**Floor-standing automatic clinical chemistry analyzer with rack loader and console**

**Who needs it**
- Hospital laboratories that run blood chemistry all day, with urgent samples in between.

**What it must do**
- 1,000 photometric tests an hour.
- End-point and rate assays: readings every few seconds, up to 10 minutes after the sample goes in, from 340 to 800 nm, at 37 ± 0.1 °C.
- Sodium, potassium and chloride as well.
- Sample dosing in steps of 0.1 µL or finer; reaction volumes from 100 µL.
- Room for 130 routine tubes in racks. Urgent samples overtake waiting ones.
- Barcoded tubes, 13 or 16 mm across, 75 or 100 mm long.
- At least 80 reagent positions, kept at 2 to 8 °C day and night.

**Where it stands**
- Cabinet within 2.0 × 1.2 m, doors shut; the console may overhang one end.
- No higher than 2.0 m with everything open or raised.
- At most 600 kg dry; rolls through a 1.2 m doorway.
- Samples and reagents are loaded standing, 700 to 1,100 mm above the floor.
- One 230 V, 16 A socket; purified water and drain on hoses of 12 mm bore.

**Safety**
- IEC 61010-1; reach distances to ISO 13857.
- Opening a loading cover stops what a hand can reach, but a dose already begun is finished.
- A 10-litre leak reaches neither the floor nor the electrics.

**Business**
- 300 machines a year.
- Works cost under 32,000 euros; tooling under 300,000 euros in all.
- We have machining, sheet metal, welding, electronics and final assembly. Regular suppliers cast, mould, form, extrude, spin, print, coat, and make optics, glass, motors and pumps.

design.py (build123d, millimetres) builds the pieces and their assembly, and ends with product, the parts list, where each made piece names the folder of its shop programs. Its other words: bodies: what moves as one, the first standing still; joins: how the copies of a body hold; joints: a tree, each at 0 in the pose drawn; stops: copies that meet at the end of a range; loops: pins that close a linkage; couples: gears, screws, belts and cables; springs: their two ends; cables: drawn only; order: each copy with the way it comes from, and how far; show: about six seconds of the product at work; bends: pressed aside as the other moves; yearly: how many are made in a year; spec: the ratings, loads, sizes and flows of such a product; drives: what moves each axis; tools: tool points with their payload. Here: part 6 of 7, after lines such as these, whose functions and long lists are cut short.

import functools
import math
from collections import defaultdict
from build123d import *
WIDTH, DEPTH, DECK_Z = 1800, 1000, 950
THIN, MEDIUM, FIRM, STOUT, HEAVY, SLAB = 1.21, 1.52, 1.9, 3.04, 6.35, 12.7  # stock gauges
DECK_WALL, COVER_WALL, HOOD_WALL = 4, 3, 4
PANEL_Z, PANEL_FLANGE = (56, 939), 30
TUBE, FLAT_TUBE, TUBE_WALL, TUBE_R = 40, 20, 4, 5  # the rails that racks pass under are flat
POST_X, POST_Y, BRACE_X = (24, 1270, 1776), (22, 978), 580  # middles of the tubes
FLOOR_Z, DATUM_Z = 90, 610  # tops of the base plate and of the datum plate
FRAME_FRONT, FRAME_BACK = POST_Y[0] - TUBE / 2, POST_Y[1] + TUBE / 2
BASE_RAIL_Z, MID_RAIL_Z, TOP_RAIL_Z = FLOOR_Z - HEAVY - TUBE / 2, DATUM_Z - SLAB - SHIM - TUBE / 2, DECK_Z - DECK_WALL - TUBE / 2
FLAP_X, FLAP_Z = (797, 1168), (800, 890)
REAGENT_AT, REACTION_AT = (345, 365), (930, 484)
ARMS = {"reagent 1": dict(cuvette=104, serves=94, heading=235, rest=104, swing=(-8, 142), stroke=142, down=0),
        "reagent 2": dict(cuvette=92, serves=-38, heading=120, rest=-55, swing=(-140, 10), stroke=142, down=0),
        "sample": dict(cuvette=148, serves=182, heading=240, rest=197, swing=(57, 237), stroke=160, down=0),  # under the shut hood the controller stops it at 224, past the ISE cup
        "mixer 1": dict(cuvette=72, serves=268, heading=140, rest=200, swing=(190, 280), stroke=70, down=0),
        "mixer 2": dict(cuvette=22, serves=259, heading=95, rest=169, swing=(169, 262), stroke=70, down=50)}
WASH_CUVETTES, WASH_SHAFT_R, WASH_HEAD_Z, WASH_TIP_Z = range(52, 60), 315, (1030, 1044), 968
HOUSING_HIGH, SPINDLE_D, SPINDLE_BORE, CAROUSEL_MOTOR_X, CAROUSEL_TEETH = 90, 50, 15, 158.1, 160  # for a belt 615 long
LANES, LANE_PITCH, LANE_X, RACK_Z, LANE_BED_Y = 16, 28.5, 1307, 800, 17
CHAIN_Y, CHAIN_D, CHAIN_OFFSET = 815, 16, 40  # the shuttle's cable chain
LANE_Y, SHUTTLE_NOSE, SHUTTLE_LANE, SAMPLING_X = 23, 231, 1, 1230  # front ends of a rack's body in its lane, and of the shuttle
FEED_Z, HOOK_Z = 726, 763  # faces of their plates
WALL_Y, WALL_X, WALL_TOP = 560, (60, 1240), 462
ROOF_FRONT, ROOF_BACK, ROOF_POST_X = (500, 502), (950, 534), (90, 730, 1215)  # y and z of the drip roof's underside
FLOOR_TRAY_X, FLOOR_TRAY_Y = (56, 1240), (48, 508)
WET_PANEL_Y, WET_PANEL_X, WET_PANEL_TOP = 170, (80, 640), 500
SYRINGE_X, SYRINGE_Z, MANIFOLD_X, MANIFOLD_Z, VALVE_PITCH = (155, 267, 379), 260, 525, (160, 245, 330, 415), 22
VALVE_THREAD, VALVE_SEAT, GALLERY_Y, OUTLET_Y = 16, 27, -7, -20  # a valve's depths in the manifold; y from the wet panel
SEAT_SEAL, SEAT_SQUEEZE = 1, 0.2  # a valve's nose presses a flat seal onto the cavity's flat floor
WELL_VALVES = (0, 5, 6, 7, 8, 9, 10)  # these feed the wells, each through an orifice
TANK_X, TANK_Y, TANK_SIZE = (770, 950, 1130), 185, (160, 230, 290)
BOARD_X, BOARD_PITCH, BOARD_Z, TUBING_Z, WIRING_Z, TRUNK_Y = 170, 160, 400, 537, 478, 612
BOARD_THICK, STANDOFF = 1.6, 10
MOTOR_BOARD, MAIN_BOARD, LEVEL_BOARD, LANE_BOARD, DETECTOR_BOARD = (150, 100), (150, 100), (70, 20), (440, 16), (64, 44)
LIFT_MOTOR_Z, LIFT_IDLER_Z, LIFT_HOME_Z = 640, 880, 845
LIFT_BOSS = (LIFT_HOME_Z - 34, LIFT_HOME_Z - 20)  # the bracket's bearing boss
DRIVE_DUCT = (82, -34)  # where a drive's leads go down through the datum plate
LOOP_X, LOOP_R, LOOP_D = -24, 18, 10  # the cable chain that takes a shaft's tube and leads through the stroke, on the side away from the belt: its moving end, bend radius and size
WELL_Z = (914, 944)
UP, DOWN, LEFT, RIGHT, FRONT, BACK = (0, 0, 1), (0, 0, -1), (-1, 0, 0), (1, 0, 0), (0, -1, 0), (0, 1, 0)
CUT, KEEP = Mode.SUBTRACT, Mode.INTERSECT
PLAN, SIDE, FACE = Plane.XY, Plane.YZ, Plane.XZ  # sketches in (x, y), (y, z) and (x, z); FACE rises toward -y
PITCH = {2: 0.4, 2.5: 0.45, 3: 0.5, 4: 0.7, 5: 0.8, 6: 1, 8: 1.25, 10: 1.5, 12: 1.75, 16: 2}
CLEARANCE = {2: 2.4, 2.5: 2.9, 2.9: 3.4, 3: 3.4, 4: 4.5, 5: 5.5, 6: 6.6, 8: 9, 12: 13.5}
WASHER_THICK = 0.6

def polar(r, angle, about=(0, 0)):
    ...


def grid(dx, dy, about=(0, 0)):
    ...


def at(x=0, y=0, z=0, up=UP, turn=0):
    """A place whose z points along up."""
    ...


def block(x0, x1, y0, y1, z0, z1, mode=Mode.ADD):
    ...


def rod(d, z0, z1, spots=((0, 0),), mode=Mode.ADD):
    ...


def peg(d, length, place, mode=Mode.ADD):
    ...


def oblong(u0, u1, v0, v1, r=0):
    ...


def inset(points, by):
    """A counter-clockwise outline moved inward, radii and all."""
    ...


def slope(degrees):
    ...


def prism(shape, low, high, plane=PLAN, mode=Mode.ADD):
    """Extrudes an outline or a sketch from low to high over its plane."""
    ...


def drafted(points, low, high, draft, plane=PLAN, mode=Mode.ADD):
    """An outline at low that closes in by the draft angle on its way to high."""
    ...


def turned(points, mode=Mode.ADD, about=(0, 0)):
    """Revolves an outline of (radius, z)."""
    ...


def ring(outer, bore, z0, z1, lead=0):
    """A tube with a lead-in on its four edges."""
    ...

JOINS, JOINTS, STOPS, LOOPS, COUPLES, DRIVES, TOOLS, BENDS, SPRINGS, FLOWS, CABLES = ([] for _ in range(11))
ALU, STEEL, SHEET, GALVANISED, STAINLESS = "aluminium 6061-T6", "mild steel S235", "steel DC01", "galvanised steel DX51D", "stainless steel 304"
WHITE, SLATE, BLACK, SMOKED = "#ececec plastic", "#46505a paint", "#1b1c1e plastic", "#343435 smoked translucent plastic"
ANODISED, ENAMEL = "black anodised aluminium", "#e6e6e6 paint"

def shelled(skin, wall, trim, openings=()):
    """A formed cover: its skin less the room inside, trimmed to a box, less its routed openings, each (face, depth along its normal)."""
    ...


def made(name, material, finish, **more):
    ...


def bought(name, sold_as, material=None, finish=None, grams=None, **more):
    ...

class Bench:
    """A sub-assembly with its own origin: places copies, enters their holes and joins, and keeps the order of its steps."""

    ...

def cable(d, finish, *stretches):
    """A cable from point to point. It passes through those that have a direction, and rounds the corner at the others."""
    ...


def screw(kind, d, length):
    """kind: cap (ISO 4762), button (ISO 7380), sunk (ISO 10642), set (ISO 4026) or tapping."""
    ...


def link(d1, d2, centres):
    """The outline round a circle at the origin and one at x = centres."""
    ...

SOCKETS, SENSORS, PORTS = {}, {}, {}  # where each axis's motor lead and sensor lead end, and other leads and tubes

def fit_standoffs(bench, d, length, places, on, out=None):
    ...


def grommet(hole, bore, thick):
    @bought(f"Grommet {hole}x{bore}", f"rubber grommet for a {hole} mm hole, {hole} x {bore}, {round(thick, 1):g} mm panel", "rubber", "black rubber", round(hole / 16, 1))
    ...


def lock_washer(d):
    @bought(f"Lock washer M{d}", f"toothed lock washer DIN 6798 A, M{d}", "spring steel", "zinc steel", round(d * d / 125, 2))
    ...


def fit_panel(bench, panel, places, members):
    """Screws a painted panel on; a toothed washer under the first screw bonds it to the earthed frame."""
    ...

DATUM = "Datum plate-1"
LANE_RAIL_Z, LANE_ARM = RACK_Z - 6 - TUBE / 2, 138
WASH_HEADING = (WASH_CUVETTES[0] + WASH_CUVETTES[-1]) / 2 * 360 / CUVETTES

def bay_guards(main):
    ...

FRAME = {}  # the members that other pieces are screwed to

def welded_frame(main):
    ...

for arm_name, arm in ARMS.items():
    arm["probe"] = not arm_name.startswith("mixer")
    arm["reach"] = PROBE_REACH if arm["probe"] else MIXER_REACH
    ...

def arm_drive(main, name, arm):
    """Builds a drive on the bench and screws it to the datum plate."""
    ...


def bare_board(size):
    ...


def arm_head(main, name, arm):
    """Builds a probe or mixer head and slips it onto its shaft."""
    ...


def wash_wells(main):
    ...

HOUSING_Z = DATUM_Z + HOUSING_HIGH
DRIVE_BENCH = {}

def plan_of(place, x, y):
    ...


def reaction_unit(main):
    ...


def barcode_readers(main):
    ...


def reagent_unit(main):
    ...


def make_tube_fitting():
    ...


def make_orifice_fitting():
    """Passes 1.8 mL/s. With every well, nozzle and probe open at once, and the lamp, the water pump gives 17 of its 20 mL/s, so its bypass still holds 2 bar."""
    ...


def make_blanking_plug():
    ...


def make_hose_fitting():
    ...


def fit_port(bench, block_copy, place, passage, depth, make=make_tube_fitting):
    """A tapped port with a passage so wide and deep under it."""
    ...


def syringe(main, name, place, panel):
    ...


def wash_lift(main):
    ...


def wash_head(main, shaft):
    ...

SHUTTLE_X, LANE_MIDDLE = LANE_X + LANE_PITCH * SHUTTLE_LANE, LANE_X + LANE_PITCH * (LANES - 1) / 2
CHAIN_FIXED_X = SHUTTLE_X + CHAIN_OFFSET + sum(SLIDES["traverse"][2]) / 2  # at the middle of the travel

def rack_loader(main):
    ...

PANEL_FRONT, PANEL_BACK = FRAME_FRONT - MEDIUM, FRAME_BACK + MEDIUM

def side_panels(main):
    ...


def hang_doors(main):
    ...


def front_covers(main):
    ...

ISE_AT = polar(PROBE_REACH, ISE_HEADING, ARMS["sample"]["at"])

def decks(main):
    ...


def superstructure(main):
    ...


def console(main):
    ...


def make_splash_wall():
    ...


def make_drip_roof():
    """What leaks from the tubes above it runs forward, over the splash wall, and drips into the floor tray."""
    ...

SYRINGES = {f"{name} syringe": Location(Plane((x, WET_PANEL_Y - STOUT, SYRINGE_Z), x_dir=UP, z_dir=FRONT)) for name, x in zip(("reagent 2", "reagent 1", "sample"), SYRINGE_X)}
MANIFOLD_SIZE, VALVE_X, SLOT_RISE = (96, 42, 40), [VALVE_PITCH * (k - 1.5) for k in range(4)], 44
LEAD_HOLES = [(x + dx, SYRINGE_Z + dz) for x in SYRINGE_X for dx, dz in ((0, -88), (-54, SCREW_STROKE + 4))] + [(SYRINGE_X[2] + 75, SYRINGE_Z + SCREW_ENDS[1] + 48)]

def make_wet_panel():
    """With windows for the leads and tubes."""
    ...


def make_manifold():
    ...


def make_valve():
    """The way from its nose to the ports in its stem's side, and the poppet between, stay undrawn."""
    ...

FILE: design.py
@bought("Seat seal", f"flat seal 2.5 x 6.5 x {SEAT_SEAL}", "rubber FKM", "black rubber", 0.1)
def make_seat_seal():
    with BuildPart() as piece:
        ring(6.5, 2.5, 0, SEAT_SEAL)
    return piece.part


def footed(long, wide):
    prism(oblong(-long / 2 - 14, long / 2 + 14, -wide / 2, wide / 2, 4), 0, 2)


def barbs(z, spots, d=6):
    rod(d, z, z + 12, spots)


@bought("Pump", "diaphragm pump for liquid and air with 2 bar bypass, 24 V 14 W, 1.2 L/min, on rubber feet", "PP and steel", "#3a3c40 plastic", 520)
def make_pump():
    with BuildPart() as piece:
        footed(110, 44)
        block(-50, 50, -16, 16, 2, 12)
        peg(44, 70, at(-55, 0, 32, RIGHT))
        prism(oblong(15, 55, -24, 24, 5), 8, 70)
        barbs(70, [(35, -12), (35, 12)])
    return piece.part


def air_pump(long, wide, high):
    """A motor with its pump head on one end."""
    with BuildPart() as piece:
        footed(long, wide)
        block(-0.45 * long, 0.45 * long, -0.35 * wide, 0.35 * wide, 2, 0.2 * high)
        peg(0.7 * wide, 0.6 * long, at(-long / 2, 0, 0.1 * high + 0.35 * wide, RIGHT))
        prism(oblong(0.1 * long, long / 2, -wide / 2, wide / 2, 8), 0.1 * high, high)
        barbs(high, [(0.3 * long, -wide / 4)])
        rod(wide / 3, high, high + wide / 2, [(0.3 * long, wide / 4)])  # the exhaust's filter
    return piece.part


VACUUM_PUMP, DEGASSER_PUMP = (190, 100, 120), (80, 42, 56)


@bought("Vacuum pump", "brushless diaphragm vacuum pump with exhaust filter, 24 V 60 W, 34 L/min, 14 L/min at -50 kPa, on rubber feet", "aluminium and PPS", "#3a3c40 plastic", 2300)
def make_vacuum_pump():
    """The nozzles let in 35 L/min for 0.6 s of each cycle, 6 L/min on average: the vessel stays between -55 and -45 kPa."""
    return air_pump(*VACUUM_PUMP)


@bought("Degasser pump", "two-stage diaphragm vacuum pump with exhaust filter, 24 V 6 W, 2 L/min, -90 kPa, on rubber feet", "aluminium and PPS", "#3a3c40 plastic", 260)
def make_degasser_pump():
    return air_pump(*DEGASSER_PUMP)

@bought("Degasser", "membrane degasser 70 x 220 for purified water, with vacuum port", "PP", WHITE, 620)
def make_degasser():
    with BuildPart() as piece:
        footed(70, 60)
        turned([(0, 2), (35, 2), (35, 30), (30, 34), (30, 186), (35, 190), (35, 220), (0, 220)])
        barbs(220, [(-18, 0), (18, 0), (0, 18)])  # water out, water in, vacuum
    return piece.part


@bought("Water heater", "flow heater 230 V 600 W with thermostat and thermal fuse", STAINLESS, "stainless steel", 1900)
def make_water_heater():
    with BuildPart() as piece:
        footed(90, 70)
        turned([(0, 2), (45, 2), (45, 200, 8), (0, 200)])
        barbs(200, [(-22, 0), (22, 0)])
        block(-18, 18, 40, 58, 150, 186)
    return piece.part


WASTE_PORTS, VACUUM_PORTS = [polar(48, 36 * k) for k in range(10)], [polar(48, 120 * k) for k in range(3)]
WASTE_BARBS = (6, 9, 9, 9, 9, 9, 6, 9, 6, 9)  # its pump, five wells, the suction pump, the cold bowl, the ISE unit and the vent


def vessel(ports, sizes):
    """The first port has a dip tube, for the pump that empties it."""
    with BuildPart() as piece:
        footed(140, 100)
        rod(140, 2, 230)
        rod(128, 10, 220, mode=CUT)
        rod(9, 16, 220, ports[:1])
        for port, d in zip(ports, sizes):
            barbs(230, [port], d)
            rod(d - 2, 16, 242, [port], CUT)
    return piece.part


@bought("Waste vessel", "vented waste vessel 3 L with dip tube and float switch", "PVC", "grey plastic", 1500)
def make_waste_vessel():
    return vessel(WASTE_PORTS, WASTE_BARBS)


@bought("Vacuum vessel", "vacuum vessel 3 L with dip tube, float switch and relief valve at -55 kPa", "PVC", "grey plastic", 1450)
def make_vacuum_vessel():
    return vessel(VACUUM_PORTS, (6, 6, 6))


@bought("Inlet valve", "solenoid water valve, shut without current, 24 V 6 W, 10 bar, barbs 6", "PP and steel", "#3a3c40 plastic", 130)
def make_inlet_valve():
    with BuildPart() as piece:
        footed(44, 30)
        prism(oblong(-22, 22, -13, 13, 4), 2, 30)
        rod(20, 30, 58)
        barbs(30, [(-17, 0), (17, 0)])
    return piece.part


@bought("Leak sensor", "self-adhesive water sensor 5 V with lead, 36 x 14 x 10", "ABS and stainless steel", "#c0281e plastic", 8)
def make_leak_sensor():
    with BuildPart() as piece:
        prism(oblong(-7, 7, -18, 18, 3), 0, 10)
    return piece.part


TANK_RETURN = (0, -44)  # the lamp's water falls in here, over the level and past the float valve


def tank(water):
    wide, long, high = TANK_SIZE
    with BuildPart() as piece:
        prism(oblong(-wide / 2, wide / 2, -long / 2, long / 2, 24), 0, high)
        fillet(piece.edges().group_by(Axis.Z)[-1], 20)
        prism(oblong(2 - wide / 2, wide / 2 - 2, 2 - long / 2, long / 2 - 2, 22), 2, high - 20, mode=CUT)
        rod(56, high, high + 26, [(0, -62)])
        prism([(-10, high), (-10, high + 36, 12), (84, high + 36, 12), (84, high), (70, high), (70, high + 22, 5), (4, high + 22, 5), (4, high)], -12, 12, SIDE)
        barbs(high + 26, [(-12, -62), (12, -62)])
        rod(6, 8, high - 20, [(12, -62)])  # the dip tube
        rod(4, 8, high + 38, [(-12, -62), (12, -62)], CUT)
        if water:
            barbs(high + 26, [TANK_RETURN], 3)
            rod(2, high - 20, high + 38, [TANK_RETURN], CUT)
    return piece.part


@bought("Water tank", "vented canister 10 L with float valve, open return, dip tube and float switch", "HDPE", "#e9ebe4 plastic", 560)
def make_water_tank():
    return tank(True)


@bought("Detergent tank", "canister 10 L with suction cap and float switch", "HDPE", "#e9ebe4 plastic", 520)
def make_detergent_tank():
    return tank(False)


def pan(half, by, past):
    with BuildPart() as body:
        drafted(inset(oblong(-half[0], half[0], -half[1], half[1], 24), by - past * slope(3)), 40 + past, by, 3)
        fillet(body.edges().group_by(Axis.Z)[0], 7 - by)
    return body.part


def floor_tray_skin(by, past):
    return pan([(high - low) / 2 for low, high in (FLOOR_TRAY_X, FLOOR_TRAY_Y)], by, past)


@made("Floor tray", "ABS", "grey plastic")
def make_floor_tray():
    """Under all that is wet: syringes, manifolds, tanks, pumps, heater, vessels and the roof's lip. It holds 19 litres, and any of its three sensors shuts the inlet.
    The screws through it are bedded in sealant."""
    return shelled(floor_tray_skin, COVER_WALL, (-650, 650, -300, 300, -1, 40))


ISE_X, ISE_Y, ISE_TOP = (850, 1020), (50, 130), 896


@bought("ISE unit", "ion-selective electrode module Na, K, Cl with its pumps, 24 V 1 A", "steel and acrylic", "#c9ccd0 paint", 4200)
def make_ise_unit():
    with BuildPart() as piece:
        prism(oblong(*ISE_X, *ISE_Y, 4), DATUM_Z, ISE_TOP)
        block(ISE_X[0] + 60, ISE_X[1] - 8, ISE_Y[0], ISE_Y[0] + 34, FLAP_Z[0] + 2, ISE_TOP - 6, CUT)
        for k in range(4):  # the electrodes
            block(ISE_AT[0] - 15, ISE_AT[0] + 15, ISE_Y[0] + 6, ISE_Y[0] + 34, FLAP_Z[0] + 4 + 21 * k, FLAP_Z[0] + 24 + 21 * k)
        turned([(0, ISE_TOP), (9, ISE_TOP), (9, WELL_Z[1]), (7, WELL_Z[1]), (3, WELL_Z[0]), (0, WELL_Z[0])], about=ISE_AT)
    return piece.part


@bought("Transformer", "toroidal isolating transformer 230 V 2500 VA with thermal fuse and terminal cover, on a foot plate", "steel and copper", "black paint", 23000)
def make_transformer():
    with BuildPart() as piece:
        footed(240, 160)
        turned([(36, 2), (120, 2, 14), (120, 112, 22), (36, 112, 14)])
        block(-50, 50, -16, 16, 112, 134)
    return piece.part


def power_supply(long, wide, high):
    with BuildPart() as piece:
        footed(long, wide)
        block(-long / 2, long / 2, -wide / 2, wide / 2, 2, high)
        block(long / 2 - 18, long / 2, -wide / 2, wide / 2, high / 2, high, CUT)  # the terminal strip
        with Locations((-14, 0, high)), GridLocations(9, 1, long // 14, 1):
            Box(4, wide - 24, 3, mode=CUT)
    return piece.part


SUPPLY_24, SUPPLY_12, COMPUTER = (266, 127, 64), (100, 82, 36), (300, 250, 96)


@bought("Supply 24 V", "enclosed switching supply 230 V to 24 V 42 A, 1000 W, with terminal cover", "aluminium", "aluminium", 1950)
def make_supply_24():
    return power_supply(*SUPPLY_24)


@bought("Supply 12 V", "enclosed regulated supply 230 V to 12 V 4 A, 50 W, with terminal cover", "aluminium", "aluminium", 260)
def make_supply_12():
    return power_supply(*SUPPLY_12)


@bought("Computer", "industrial computer 230 V 90 W", "steel", "black paint", 5200)
def make_computer():
    return power_supply(*COMPUTER)


@bought("Motor relay", "DC contactor 24 V coil, 50 A", "PA and copper", BLACK, 190)
def make_motor_relay():
    with BuildPart() as piece:
        footed(44, 40)
        rod(42, 2, 56)
        rod(6, 56, 66, [(-10, 0), (10, 0)])
    return piece.part


SOFT_START, MAINS_RELAY = (100, 70, 50), (56, 40, 50)


def mains_unit(long, wide, high):
    with BuildPart() as piece:
        footed(long, wide)
        prism(oblong(-long / 2, long / 2, -wide / 2, wide / 2, 3), 2, high)
    return piece.part


@bought("Soft start", "inrush limiter for toroids, 230 V 16 A: 10 ohm with thermal fuse, bridged by its relay after 0.3 s, with terminal cover", "PC V0 and copper", BLACK, 240)
def make_soft_start():
    """Holds the first peak to 30 A, against the breaker's 80."""
    return mains_unit(*SOFT_START)


@bought("Mains relay", "two-pole power relay 230 V 16 A, coil 24 V 0.08 A, with terminal cover", "PA and copper", BLACK, 90)
def make_mains_relay():
    return mains_unit(*MAINS_RELAY)


FUSE_WAYS, FUSE_PITCH = 12, 9


@bought("Fuse block", "blade fuse block 32 V 100 A, twelve ways, with negative bus, fuses and cover", "PBT and copper", BLACK, 210)
def make_fuse_block():
    with BuildPart() as piece:
        footed(FUSE_WAYS * FUSE_PITCH, 70)
        block(-FUSE_WAYS * FUSE_PITCH / 2, FUSE_WAYS * FUSE_PITCH / 2, -35, 35, 2, 20)
        prism(oblong(-FUSE_WAYS * FUSE_PITCH / 2, FUSE_WAYS * FUSE_PITCH / 2, -16, 16, 4), 20, 38)
    return piece.part


@made("Motor board", "FR4", "#1f6b3a plastic")
def make_motor_board():
    return bare_board(MOTOR_BOARD)


@made("Main board", "FR4", "#1f6b3a plastic")
def make_main_board():
    return bare_board(MAIN_BOARD)


@made("Valve board", "FR4", "#1f6b3a plastic")
def make_valve_board():
    return bare_board(MAIN_BOARD)


@made("Utility board", "FR4", "#1f6b3a plastic")
def make_utility_board():
    return bare_board(MAIN_BOARD)


BOARD_HOLES = grid(MAIN_BOARD[0] - 10, MAIN_BOARD[1] - 10)
# Where the plugs stand on the boards
POWER_PLUG, BUS_PLUGS = (-52, -40), [(34, -42), (52, -42)]
MOTOR_PLUGS, SENSOR_PLUGS = [(-55 + 32 * k, 42) for k in range(4)], [(-40 + 32 * k, 42) for k in range(4)]
VALVE_PLUGS, LOAD_PLUGS = [(-56 + 10 * k, y) for y in (43, 12) for k in range(8)], [(28 + 11 * (k % 4), (43, 12)[k // 4]) for k in range(8)]
MAIN_PLUGS = [(-54 + 15.5 * k, y) for y in (42, 22) for k in range(8)] + [(26 + 16 * k, y) for y in (8, -15) for k in range(3)]
BRAKE_PLUGS, GUARD_PLUGS = [(30, -2), (44, -2)], [(60, -2), (68, 14)]  # the first guard input frees three drivers and the brakes, the second the fourth driver
GUARD_PITCH = 2.5  # JST XA
UTILITY_PLUGS = [(-54 + 18 * k, 41) for k in range(7)]
LEVEL_PLUGS, LANE_PLUG = [(-21, 0), (22, 0)], (-LANE_PITCH * 6, 0)
AXES_OF_BOARD = [("reagent 2 syringe", "reagent 1 syringe", "sample syringe"), *((f"{a} lift", f"{a} swing", f"{b} lift", f"{b} swing") for a, b in (("reagent 1", "reagent 2"), ("mixer 1", "mixer 2"))),
                 ("sample lift", "sample swing", "reaction carousel", "wash lift"), ("traverse", "feed", "hook", "reagent carousel")]
# what stands on the base plate: its function, the length between its feet, and its place
FLOOR = {"water pump": (make_pump, 110, (170, 360)), "detergent pump": (make_pump, 110, (170, 440)), "suction pump": (make_pump, 110, (400, 360)), "waste pump": (make_pump, 110, (400, 440)),
         "inlet valve": (make_inlet_valve, 44, (285, 400)), "degasser": (make_degasser, 70, (570, 400)), "water heater": (make_water_heater, 90, (700, 420)), "waste vessel": (make_waste_vessel, 140, (880, 420)), "vacuum vessel": (make_vacuum_vessel, 140, (1080, 420)),
         "drive fuses": (make_fuse_block, FUSE_WAYS * FUSE_PITCH, (1005, 710)), "cooling fuses": (make_fuse_block, FUSE_WAYS * FUSE_PITCH, (1005, 870)),
         "transformer": (make_transformer, 240, (450, 760)), "drive supply": (make_supply_24, SUPPLY_24[0], (780, 710)), "cooling supply": (make_supply_24, SUPPLY_24[0], (780, 870)),
         "lamp supply": (make_supply_12, SUPPLY_12[0], (1150, 880)), "relay": (make_motor_relay, 44, (1120, 690)), "computer": (make_computer, COMPUTER[0], (1560, 540)),
         "vacuum pump": (make_vacuum_pump, VACUUM_PUMP[0], (1440, 300)), "degasser pump": (make_degasser_pump, DEGASSER_PUMP[0], (1640, 300)),
         "soft start": (make_soft_start, SOFT_START[0], (200, 880)), "lamp relay": (make_mains_relay, MAINS_RELAY[0], (1150, 790)), "heater relay": (make_mains_relay, MAINS_RELAY[0], (200, 740))}
BOARDS, LEAK_SENSORS = [], [(630, 350), ((TANK_X[0] + TANK_X[1]) / 2, TANK_Y), (440, 120)]
TRAY_FLOOR_Z = FLOOR_Z + COVER_WALL
LUG_STACK = WASHER_THICK + 0.8


@bought("Earth lug", "ring terminal M5 for 2.5 mm2", "copper", "tin", 1.2)
def make_earth_lug():
    with BuildPart() as piece:
        prism(link(10, 5, 14), WASHER_THICK, LUG_STACK)
        peg(4.4, 7, at(10, 0, 2.9, RIGHT))
        rod(5.3, 0, LUG_STACK, mode=CUT)
    return piece.part


@bought("Earth nut", "ISO4032 M5", finish="stainless steel")
def make_earth_nut():
    with BuildPart() as piece:
        prism([polar(8 / math.sqrt(3), 60 * k) for k in range(6)], 0, 4.7)
        rod(5, 0, 4.7, mode=CUT)
    return piece.part


def earth_lug(bench, name):
    """The washer's teeth cut through the paint."""
    bench.put(lock_washer(5), travel=14)
    bench.put(make_earth_lug, travel=14)
    PORTS[name + " earth"] = bench.through("frame", (16, 0, 2.9), (36, 0, 2.9), (50, 0, 30))


def foot_z(name):
    return TRAY_FLOOR_Z if FLOOR[name][2][1] < WALL_Y and FLOOR[name][2][0] < WALL_X[1] else FLOOR_Z


def floor_units(main, names, way, *tray):
    for name in names:
        make, long, (x, y) = FLOOR[name]
        unit = main.put(make, at(x, y, foot_z(name)), way=[(0, 0, 100), (0, 700 * way[1], 0)])
        main.screws(screw("cap", 4, 10 if tray else 8), [at(x + side * (long / 2 + 8), y, foot_z(name) + 2) for side in (-1, 1)], [unit, *tray], FRAME["plate"], travel=100, out=(0, 700 * way[1], 0))


def lower_compartment(main):
    bench = main.aside("board wall")
    wall = bench.put(make_splash_wall)
    row = [(make, k, BOARD_Z) for k, make in enumerate((make_valve_board, *[make_motor_board] * len(AXES_OF_BOARD), make_main_board))]
    for make, k, z in (*row[:-1], (make_utility_board, len(row) - 1.5, BOARD_Z - MAIN_BOARD[1] - 20), row[-1]):  # in the order of the CAN bus
        here = bench.shifted(at(BOARD_X + BOARD_PITCH * k, WALL_Y, z, BACK, 180))
        pillars = fit_standoffs(here, 3, STANDOFF, [at(*spot) for spot in BOARD_HOLES], wall)
        here.screws(screw("button", 3, 6), [at(*spot, STANDOFF + BOARD_THICK) for spot in BOARD_HOLES], here.put(make, at(z=STANDOFF)), pillars)
        BOARDS.append(here.shifted(at(z=STANDOFF + BOARD_THICK)))
    main.fit(bench, BACK, 500)
    main.screws(screw("cap", 5, 8), [at(x, WALL_Y - 38, FLOOR_Z + STOUT) for x in (100, 470, 760, 1200)], wall, FRAME["plate"])
    spots = [(x, WALL_Y - 16) for x in ROOF_POST_X]
    pillars = fit_standoffs(main, 4, ROOF_FRONT[1] - WALL_TOP, [at(*spot, WALL_TOP) for spot in spots], wall)
    roof = main.put(make_drip_roof, way=[(0, -400, 0), (0, 0, -20), (0, -650, 0)])
    main.screws(screw("button", 4, 8), [at(*spot, ROOF_FRONT[1] + THIN) for spot in spots], roof, pillars)
    main.screws(screw("button", 4, 6), [at(x, POST_Y[1], MID_RAIL_Z - TUBE / 2 - THIN, DOWN) for x in ROOF_POST_X], roof, FRAME["rear waist"][0])
    tray = main.put(make_floor_tray, at(sum(FLOOR_TRAY_X) / 2, sum(FLOOR_TRAY_Y) / 2, FLOOR_Z), way=[(0, 0, 30), (0, -600, 0)])
    floor_units(main, ("detergent pump", "waste pump", "inlet valve", "water pump", "suction pump", "degasser", "water heater", "waste vessel", "vacuum vessel"), FRONT, tray)
    main.many(make_leak_sensor, [at(*spot, TRAY_FLOOR_Z) for spot in LEAK_SENSORS], glue=tray)
    floor_units(main, ("drive supply", "drive fuses", "relay", "heater relay", "lamp relay", "transformer", "soft start", "cooling supply", "cooling fuses", "lamp supply", "computer"), BACK)
    floor_units(main, ("vacuum pump", "degasser pump"), FRONT)
    earth_lug(main.shifted(at(*EARTH_AT, FLOOR_Z)), "frame")
    main.screws(screw("cap", 5, 8), [at(*EARTH_AT, FLOOR_Z + LUG_STACK)], [], FRAME["plate"])

    bench = main.aside("wet panel unit")
    panel = bench.put(make_wet_panel)
    bench.many(grommet(16, 12, STOUT), [at(x, WET_PANEL_Y + STOUT, z, BACK) for x, z in LEAD_HOLES], way=BACK, travel=10, press=panel)
    for name, place in SYRINGES.items():
        PORTS[name] = syringe(bench, name, place, panel)
    long, deep, high = MANIFOLD_SIZE
    for row, z in enumerate(MANIFOLD_Z):
        here = bench.shifted(at(MANIFOLD_X, WET_PANEL_Y, z))
        manifold = here.put(make_manifold, way=FRONT)
        mounts = [at(x, -deep, -12, FRONT) for x in (6 - long / 2, long / 2 - 6)]
        here.screws(screw("cap", 3, 45), mounts, [], panel)
        for place in mounts:  # drilled from both faces
            here.hole(manifold, place, CLEARANCE[3], deep / 2 + 0.5)
            here.hole(manifold, place * Pos(0, 0, -deep) * Rot(180, 0, 0), CLEARANCE[3], deep / 2 + 0.5)
        for way, make in ((RIGHT, make_hose_fitting), (LEFT, make_blanking_plug)):  # the gallery is drilled from both ends
            fit_port(here, manifold, at(way[0] * long / 2, GALLERY_Y, 0, way), 5, long / 2 + 0.2, make)
        valves = [at(x, -deep, 0, FRONT) for x in VALVE_X]
        for k, (x, valve) in enumerate(zip(VALVE_X, valves), len(VALVE_X) * row):
            here.hole(manifold, valve, 8, VALVE_THREAD + 2.5, PITCH[8])
            here.hole(manifold, valve * Pos(0, 0, 1), 6.8, VALVE_SEAT + 1, flat=True)
            here.hole(manifold, valve * Pos(0, 0, -VALVE_SEAT), 2.5, deep + GALLERY_Y - VALVE_SEAT)  # from the seat to the gallery
            fit_port(here, manifold, at(x, OUTLET_Y, high / 2), 3, high / 2, make_orifice_fitting if k in WELL_VALVES else make_tube_fitting)
        here.many(make_seat_seal, [valve * Pos(0, 0, -VALVE_SEAT) for valve in valves], way=FRONT, travel=30)
        here.many(make_valve, valves, way=FRONT, travel=30)
    main.fit(bench, [(0, 0, 42), (0, -300, 0)])
    main.screws(screw("cap", 5, 12), [at(x, WET_PANEL_Y + 38, TRAY_FLOOR_Z + STOUT) for x in (110, 360, 610)], [panel, tray], FRAME["plate"], travel=60, out=(-700, 0, 0))
    for make, x in zip((make_water_tank, make_detergent_tank, make_detergent_tank), TANK_X):
        main.put(make, at(x, TANK_Y, TRAY_FLOOR_Z), way=[(0, 0, 45), (0, -400, 0)], rests=tray)


SERVICE_GUARD_X = (POST_X[0] + TUBE / 2 + 2, POST_X[1] - TUBE / 2 - 2)


@made("Service guard", GALVANISED, "zinc steel")
def make_service_guard():
    """Closes the frame behind the fascia from post to post, so that the service flap leads to the electrodes alone.."""
    back = FRAME_FRONT + TUBE
    with BuildPart() as piece:
        prism(oblong(*SERVICE_GUARD_X, LANE_RAIL_Z - 10, TOP_RAIL_Z + 10, 3), -back, -back - THIN, FACE)
        prism(oblong(ISE_X[0] + 60, ISE_X[1] - 8, FLAP_Z[0] + 2, ISE_TOP - 6, 3), -back, -back - THIN, FACE, CUT)
    return piece.part


def service_guard(main):
    guard, (left, right) = main.put(make_service_guard, way=BACK), SERVICE_GUARD_X
    for z, member in ((LANE_RAIL_Z, FRAME["fascia"]), (TOP_RAIL_Z, FRAME["top"][0])):
        main.screws(screw("button", 4, 6), [at(x, FRAME_FRONT + TUBE + THIN, z, BACK) for x in (left + 30, left + 400, ISE_X[0] - 40, right - 30)], guard, member)


def ise_unit(main):
    main.screws(screw("cap", 6, 25), [at(x, sum(ISE_Y) / 2, DATUM_Z - SLAB, DOWN) for x in (ISE_X[0] + 20, ISE_X[1] - 20)], DATUM, main.put(make_ise_unit, travel=400), travel=90)


# ---------------------------------------------------------------- rear panels

REAR_W, FAN_Z, EARTH_AT, PANEL_EARTH = 578, 760, (440, 900), (140, 120)
REAR_X = [WIDTH / 2 + (REAR_W + 1) * k for k in (-1, 0, 1)]
# on the service panel: x and z, and the width and height of the cut-out
SERVICES = {"inlet": ((140, 190), (32, 25)), "breaker": ((140, 290), (38, 46)), "analysis": ((220, 290), (38, 46)), "network": ((140, 390), (34, 18)), "water": ((-220, 210), (22, 22)), "drain": ((-220, 150), (22, 22))}


# x and z of the fans. Those of the fan panels blow room air in, onto the reaction unit; those of the service panel, behind the coolers and the transformer, blow out
INTAKES, EXHAUSTS = [(0, FAN_Z)], [(-70, FAN_Z), (70, FAN_Z), (-40, 400)]


def rear_panel(fans, service):
    with BuildPart() as piece:
        with BuildSketch(FACE.offset(-PANEL_BACK)):
            with Locations((0, sum(PANEL_Z) / 2)):
                RectangleRounded(REAR_W, PANEL_Z[1] - PANEL_Z[0], 2)
            for k in range(-6, 7):
                with Locations(*[(x, z + 8 * k) for x, z in fans]):
                    SlotOverall(2 * math.sqrt(56 ** 2 - (8 * k) ** 2), 5, mode=CUT)
            if service:
                for spot, size in SERVICES.values():
                    with Locations(spot):
                        RectangleRounded(*size, 2, mode=CUT)
            else:
                with Locations((0, 300)), GridLocations(90, 14, 4, 8):
                    SlotOverall(76, 5, mode=CUT)
        extrude(amount=MEDIUM)
    return piece.part


@made("Fan panel", SHEET, ENAMEL)
def make_fan_panel():
    return rear_panel(INTAKES, False)


@made("Service panel", SHEET, ENAMEL)
def make_service_panel():
    return rear_panel(EXHAUSTS, True)


@bought("Fan", "axial fan 120 x 38, 24 V 6 W", "PBT", BLACK, 260)
def make_fan():
    with BuildPart() as piece:
        prism(oblong(-60, 60, -60, 60, 6), -38, 0)  # frame and rotor as one piece
        rod(115, -38, 0, mode=CUT)
        block(-59, 59, -3, 3, -38, -35)
        rod(46, -38, -3)
        for k in range(7):
            with Locations(Rot(0, 0, 360 / 7 * k) * Pos(37, 0, -17) * Rot(60, 0, 0)):
                Box(35, 24, 1.5)
    return piece.part


def panel_unit(name, deep, out):
    """Behind the panel, with two tapped ears; its nose fills the cut-out."""
    wide, high = SERVICES[name][1]
    prism(oblong(-wide / 2 - 11, wide / 2 + 11, -high / 2 - 2, high / 2 + 2, 4), -8, 0)
    prism(oblong(0.3 - wide / 2, wide / 2 - 0.3, 0.3 - high / 2, high / 2 - 0.3, 2), -deep, out)


@bought("Mains inlet", "appliance inlet IEC 60320 C20 with filter, 250 V 16 A", "PA and steel", BLACK, 70)
def make_mains_inlet():
    with BuildPart() as piece:
        panel_unit("inlet", 46, 3)
        prism(oblong(-14, 14, -10, 10, 3), -16, 3, mode=CUT)
        with Locations((-6.5, -4, -10), (6.5, -4, -10), (0, 4, -10)):
            Box(5, 2, 12)
    return piece.part


@bought("Breaker", "two-pole mains breaker and switch, 250 V 16 A", "PA and copper", BLACK, 130)
def make_breaker():
    with BuildPart() as piece:
        panel_unit("breaker", 56, 4)
        prism([(-6, 4), (6, 4), (14, 16, 2), (8, 18, 2)], -15, 15, SIDE)
    return piece.part


@bought("Network port", "panel coupler RJ45 and USB", "PA", BLACK, 22)
def make_network_port():
    with BuildPart() as piece:
        panel_unit("network", 34, 2)
        block(-14, -2, -5, 5, -12, 2, CUT)
        block(2, 14, -2.5, 2.5, -8, 2, CUT)
    return piece.part


@bought("Water port", "panel hose coupling, barb 12 outside and 6 inside", "PP", WHITE, 16)
def make_water_port():
    with BuildPart() as piece:
        panel_unit("water", 10, 3)
        rod(12, 0, 24)
        rod(6, -28, 0)
        rod(8, 0, 24, mode=CUT)
        rod(4.2, -28, 0, mode=CUT)
    return piece.part


def behind(k, x, z):
    return at(REAR_X[k] + x, FRAME_BACK, z, BACK, 180)


def rear_panels(main):
    for k, make in enumerate((make_service_panel, make_fan_panel, make_fan_panel)):
        bench = main.aside(f"rear panel {k + 1}")
        panel = bench.put(make, at(REAR_X[k]))
        for spot in INTAKES if k else EXHAUSTS:
            bench.screws(screw("button", 4, 10), [behind(k, x, z) * at(z=MEDIUM) for x, z in grid(105, 105, spot)], panel, bench.put(make_fan, behind(k, *spot), way=FRONT))
        if not k:
            for ((x, z), (wide, _)), unit in zip(SERVICES.values(), (make_mains_inlet, make_breaker, make_breaker, make_network_port, make_water_port, make_water_port)):
                bench.screws(screw("button", 3, 8), [behind(k, x + side * (wide / 2 + 5), z) * at(z=MEDIUM) for side in (-1, 1)], panel, bench.put(unit, behind(k, x, z), way=FRONT))
            post = bench.shifted(behind(k, *PANEL_EARTH) * at(up=DOWN))
            post.hole(panel, at(), CLEARANCE[5], MEDIUM)
            post.put(screw("button", 5, 10), at(z=-MEDIUM, up=DOWN), way=DOWN, travel=14)
            earth_lug(post, "panel")
            post.put(make_earth_nut, at(z=LUG_STACK), travel=12)
        main.fit(bench, BACK, 80)
        rails = [rail_copy for x in (-250, 250) for rail_copy in (FRAME["base rails"][1], FRAME["rear waist"][REAR_X[k] + x > POST_X[1]], FRAME["top"][1])]
        fit_panel(main, panel, [at(REAR_X[k] + x, PANEL_BACK, z, BACK) for x in (-250, 250) for z in (BASE_RAIL_Z + 4, MID_RAIL_Z, TOP_RAIL_Z)], rails)


# ---------------------------------------------------------------- the whole machine, in the order of assembly

main = Bench("analyzer")
welded_frame(main)
service_guard(main)
barcode_readers(main)
ise_unit(main)
reaction_unit(main)
reagent_unit(main)
for arm_name, arm in ARMS.items():
    arm_drive(main, arm_name, arm)
wash_wells(main)
wash_shaft = wash_lift(main)
rack_loader(main)
decks(main)
for arm_name, arm in ARMS.items():
    arm_head(main, arm_name, arm)
wash_head(main, wash_shaft)
superstructure(main)
console(main)
lower_compartment(main)
bay_guards(main)
side_panels(main)
front_covers(main)
hang_doors(main)
rear_panels(main)


# Plugs, tees, hose clips and ties are left off, and a lead of several cores is one line

LEAD, SIGNAL, MAINS, EARTH, TUBING, HOSE = "black rubber", "#8b8e92 rubber", "#23262b rubber", "#7fa63a rubber", "#e4e6e2 plastic", "#cfd8d4 plastic"
VALVE_BOARD, UTILITY_BOARD, CONTROLLER = 0, len(BOARDS) - 2, len(BOARDS) - 1


def fixed(*points):
    return main.through("frame", *points)


def drop(stretch):
    """Goes on straight down from the end of a stretch, through a hole in the datum plate."""
    x, y, _ = stretch[-1][1]
    main.hole(DATUM, at(x, y, DATUM_Z), 14, SLAB)
    return stretch


def plug(board, spot):
    """From a plug out to the trunk behind the boards."""
    return BOARDS[board].through("frame", (*spot, 0.5), (*spot, TRUNK_Y - WALL_Y + 5 * (len(CABLES) % 9)))


def run(d, finish, start, end, level=WIRING_Z):
    """From the end of one stretch straight up or down to the level of the harness, and square along it to the end of the other.
    A lead from over the drip roof goes forward round its lip, and climbs a little from there to the electrics, so that no water follows it."""
    (x0, y0, z0), (x1, y1, _), z, way = start[-1][1], end[-1][1], level + 5 * (len(CABLES) % 3), []
    leads = level == WIRING_Z and x0 < WALL_X[1] + 20
    if leads and z0 > ROOF_BACK[1] and not WET_PANEL_Y + 45 < y0 < ROOF_FRONT[0] - 20:
        way, y0 = [(x0, y0, TUBING_Z + 5)], min(y0 - 45, ROOF_FRONT[0] - 35) if y0 > WET_PANEL_Y + 45 else WET_PANEL_Y + 95
        way.append((x0, y0, TUBING_Z + 5))
    elif leads and abs(z0 - z) < 40:
        y0 += 50
    wet = leads and y0 < ROOF_FRONT[0]
    low = z - 8 * wet
    corner = [(x1, y0, low) if wet else (x0, y1, z)] * (min(abs(x1 - x0), abs(y1 - y0)) > 9 * d + 10)
    cable(d, finish, start, fixed(*way, (x0, y0, low), *corner, (x1, y1, z)), end[::-1])


def pair(start, end):
    """Two single wires side by side."""
    for side in (-1, 1):
        run(1.4, SIGNAL, *([[body, (x + side * 0.9, y + side * 0.5, z)] for body, (x, y, z) in stretch] for stretch in (start, end)))


def pipe(d, start, end):
    """d is its outside: a hose of 9 fits a barb of 6, and one of 12 a barb of 9."""
    run(d, TUBING if d < 5 else HOSE, start, end, TUBING_Z)


def on_top(name, x, y, z):
    """From a terminal or barb on top of a unit on the floor."""
    spot = FLOOR[name][2]
    return fixed(*((spot[0] + x, spot[1] + y, foot_z(name) + z + rise) for rise in (0, 20)))


def terminal(name, k):
    long, wide, high = {"lamp supply": SUPPLY_12, "computer": COMPUTER}.get(name, SUPPLY_24)
    return on_top(name, long / 2 - 9, (k - 3.5) * wide / 9, high / 2)


def fuse(block_name, k=None):
    """One of a fuse block's ways, or its feed."""
    return on_top(block_name + " fuses", *((0, -26) if k is None else ((k - (FUSE_WAYS - 1) / 2) * FUSE_PITCH, 26)), 20)


def behind_panel(stretch, k=0):
    """Goes on back through the wet panel."""
    x, _, z = stretch[-1][1]
    return stretch + fixed((x, WET_PANEL_Y + 44 + 12 * k, z))

def axis_leads():
    """The way of each motor's lead and each sensor's, as far as the harness."""
    ways = {}
    for name, arm in ARMS.items():
        local, (x, y) = functools.partial(arm["drive"].through, "frame"), DRIVE_DUCT
        ways[name + " lift"] = SOCKETS[name + " lift"][:1] + local((95.5, y, LIFT_MOTOR_Z), (x + 9, y, DATUM_Z)), SENSORS[name + " lift"] + local((64, 60, 830), (66, 0, 770), (x - 8, y + 5, 700))
        ways[name + " swing"] = SOCKETS[name + " swing"] + local((x + 6, y - 11, 800), (x + 2, y - 8, 700)), SENSORS[name + " swing"] + local((x - 14, y - 8, 840), (x - 8, y - 5, 700))
    for name, bench in DRIVE_BENCH.items():
        local = functools.partial(bench.through, "frame")
        ways[name] = drop(SOCKETS[name][:1] + local((CAROUSEL_MOTOR_X, -58, HOUSING_Z - 71.5))), drop(SENSORS[name] + local((118, -52, 730)))
    for name in SYRINGES:
        ways[name] = behind_panel(SOCKETS[name]), behind_panel(SENSORS[name])
    ways["wash lift"] = drop(SOCKETS["wash lift"][:1] + fixed((*polar(WASH_SHAFT_R + 90, WASH_HEADING, REACTION_AT), SOCKETS["wash lift"][0][1][2]))), drop(SENSORS["wash lift"])
    ways["traverse"] = SOCKETS["traverse"][:1] + fixed((SOCKETS["traverse"][0][1][0], 400, 554)), SENSORS["traverse"] + fixed((1730, 540, 614))
    x = SHUTTLE_X + CHAIN_OFFSET + 28
    for name, leads in ((name, leads) for name in ("feed", "hook") for leads in (SOCKETS, SENSORS)):
        start, out = leads[name]
        if (name, leads) == ("hook", SENSORS):  # round the plate's end
            stretch = [start] + main.through("feed", (SHUTTLE_X - 62, *out[1][1:]), (SHUTTLE_X - 62, 575, HOOK_Z + 5), (x - 30, 575, HOOK_Z + 5))
        elif leads is SENSORS:  # round the plate's edge and under it
            stretch = [start] + main.through(start[0], (SHUTTLE_X - 62, *out[1][1:]), (SHUTTLE_X - 62, out[1][1], out[1][2] - 27), (x - 30, out[1][1], out[1][2] - 27))
        else:
            stretch = [start] + main.through(start[0], (x - 30, *out[1][1:]))
        if name == "hook":
            stretch += main.through("feed", (x - 30, 620, 712 + 33 * (leads is SENSORS), BACK))
        ways[name] = (*ways.get(name, ()), stretch + through_chain(2 * (name == "hook") + (leads is SENSORS)))
    return ways


def chain_line(dy=0, dz=0):
    """From the shuttle's end of the cable chain, round its bend, to the fixed end."""
    x, high, low = SHUTTLE_X + CHAIN_OFFSET, FEED_Z - CHAIN_D / 2 - 2 + dz, DATUM_Z + MEDIUM + CHAIN_D / 2 + 2 - dz
    bend, y = (SAMPLING_X + SHUTTLE_X) / 2 + CHAIN_OFFSET, CHAIN_Y + dy
    return main.through("traverse", (x + 16, y, high, LEFT), (bend, y, high, LEFT), (bend - (high - low) / 2, y, (high + low) / 2, DOWN)) + fixed((bend, y, low, RIGHT), (CHAIN_FIXED_X + 16, y, low, RIGHT))


def through_chain(k):
    """One of the five leads in the chain."""
    line = chain_line(*polar(4.6, 72 * k))
    (x, y, z), end = line[0][1], line[-1][1]
    return main.through("traverse", (x + 20, y - 36, z, BACK)) + line + fixed((end[0] + 30 + 6 * k, *end[1:]))


def lift_chain(name, dx=0, dy=0):
    """From the lift bracket over the bend to the datum plate."""
    drive, down = ARMS[name]["drive"], ARMS[name]["down"]
    x, r, top = LOOP_X + dx, LOOP_R + dx, LIFT_BOSS[1] + 14 - down / 2
    return (drive.through(name + " lift", (x, dy, LIFT_BOSS[1] + 3 - down, UP), (x, dy, top, UP), (x - r, dy, top + r, LEFT), (x - 2 * r, dy, top, DOWN))
            + drive.through("frame", (x - 2 * r, dy, DATUM_Z + 3, DOWN)))


def down_shaft(name, y, x=0):
    """From the head down the shaft at x and y from its axis, and on to the underside of the datum plate. The swing twists it over the shaft's length."""
    arm = ARMS[name]
    dx, dy = plan_of(Rot(0, 0, arm["rest"] - arm["heading"]), x, y)
    foot, r = LIFT_BOSS[0] - 8 - arm["down"], dx - LOOP_X / 2
    return (arm["head"].through(name + " shaft", (x, y, 28)) + arm["drive"].through(name + " shaft", (dx, dy, foot, DOWN))
            + arm["drive"].through(name + " lift", (dx - r, dy, foot - r, LEFT), (dx - 2 * r, dy, foot, UP))
            + lift_chain(name, -dx, dy) + arm["drive"].through("frame", (LOOP_X - 2 * LOOP_R + dx, dy, DATUM_Z - 30)))
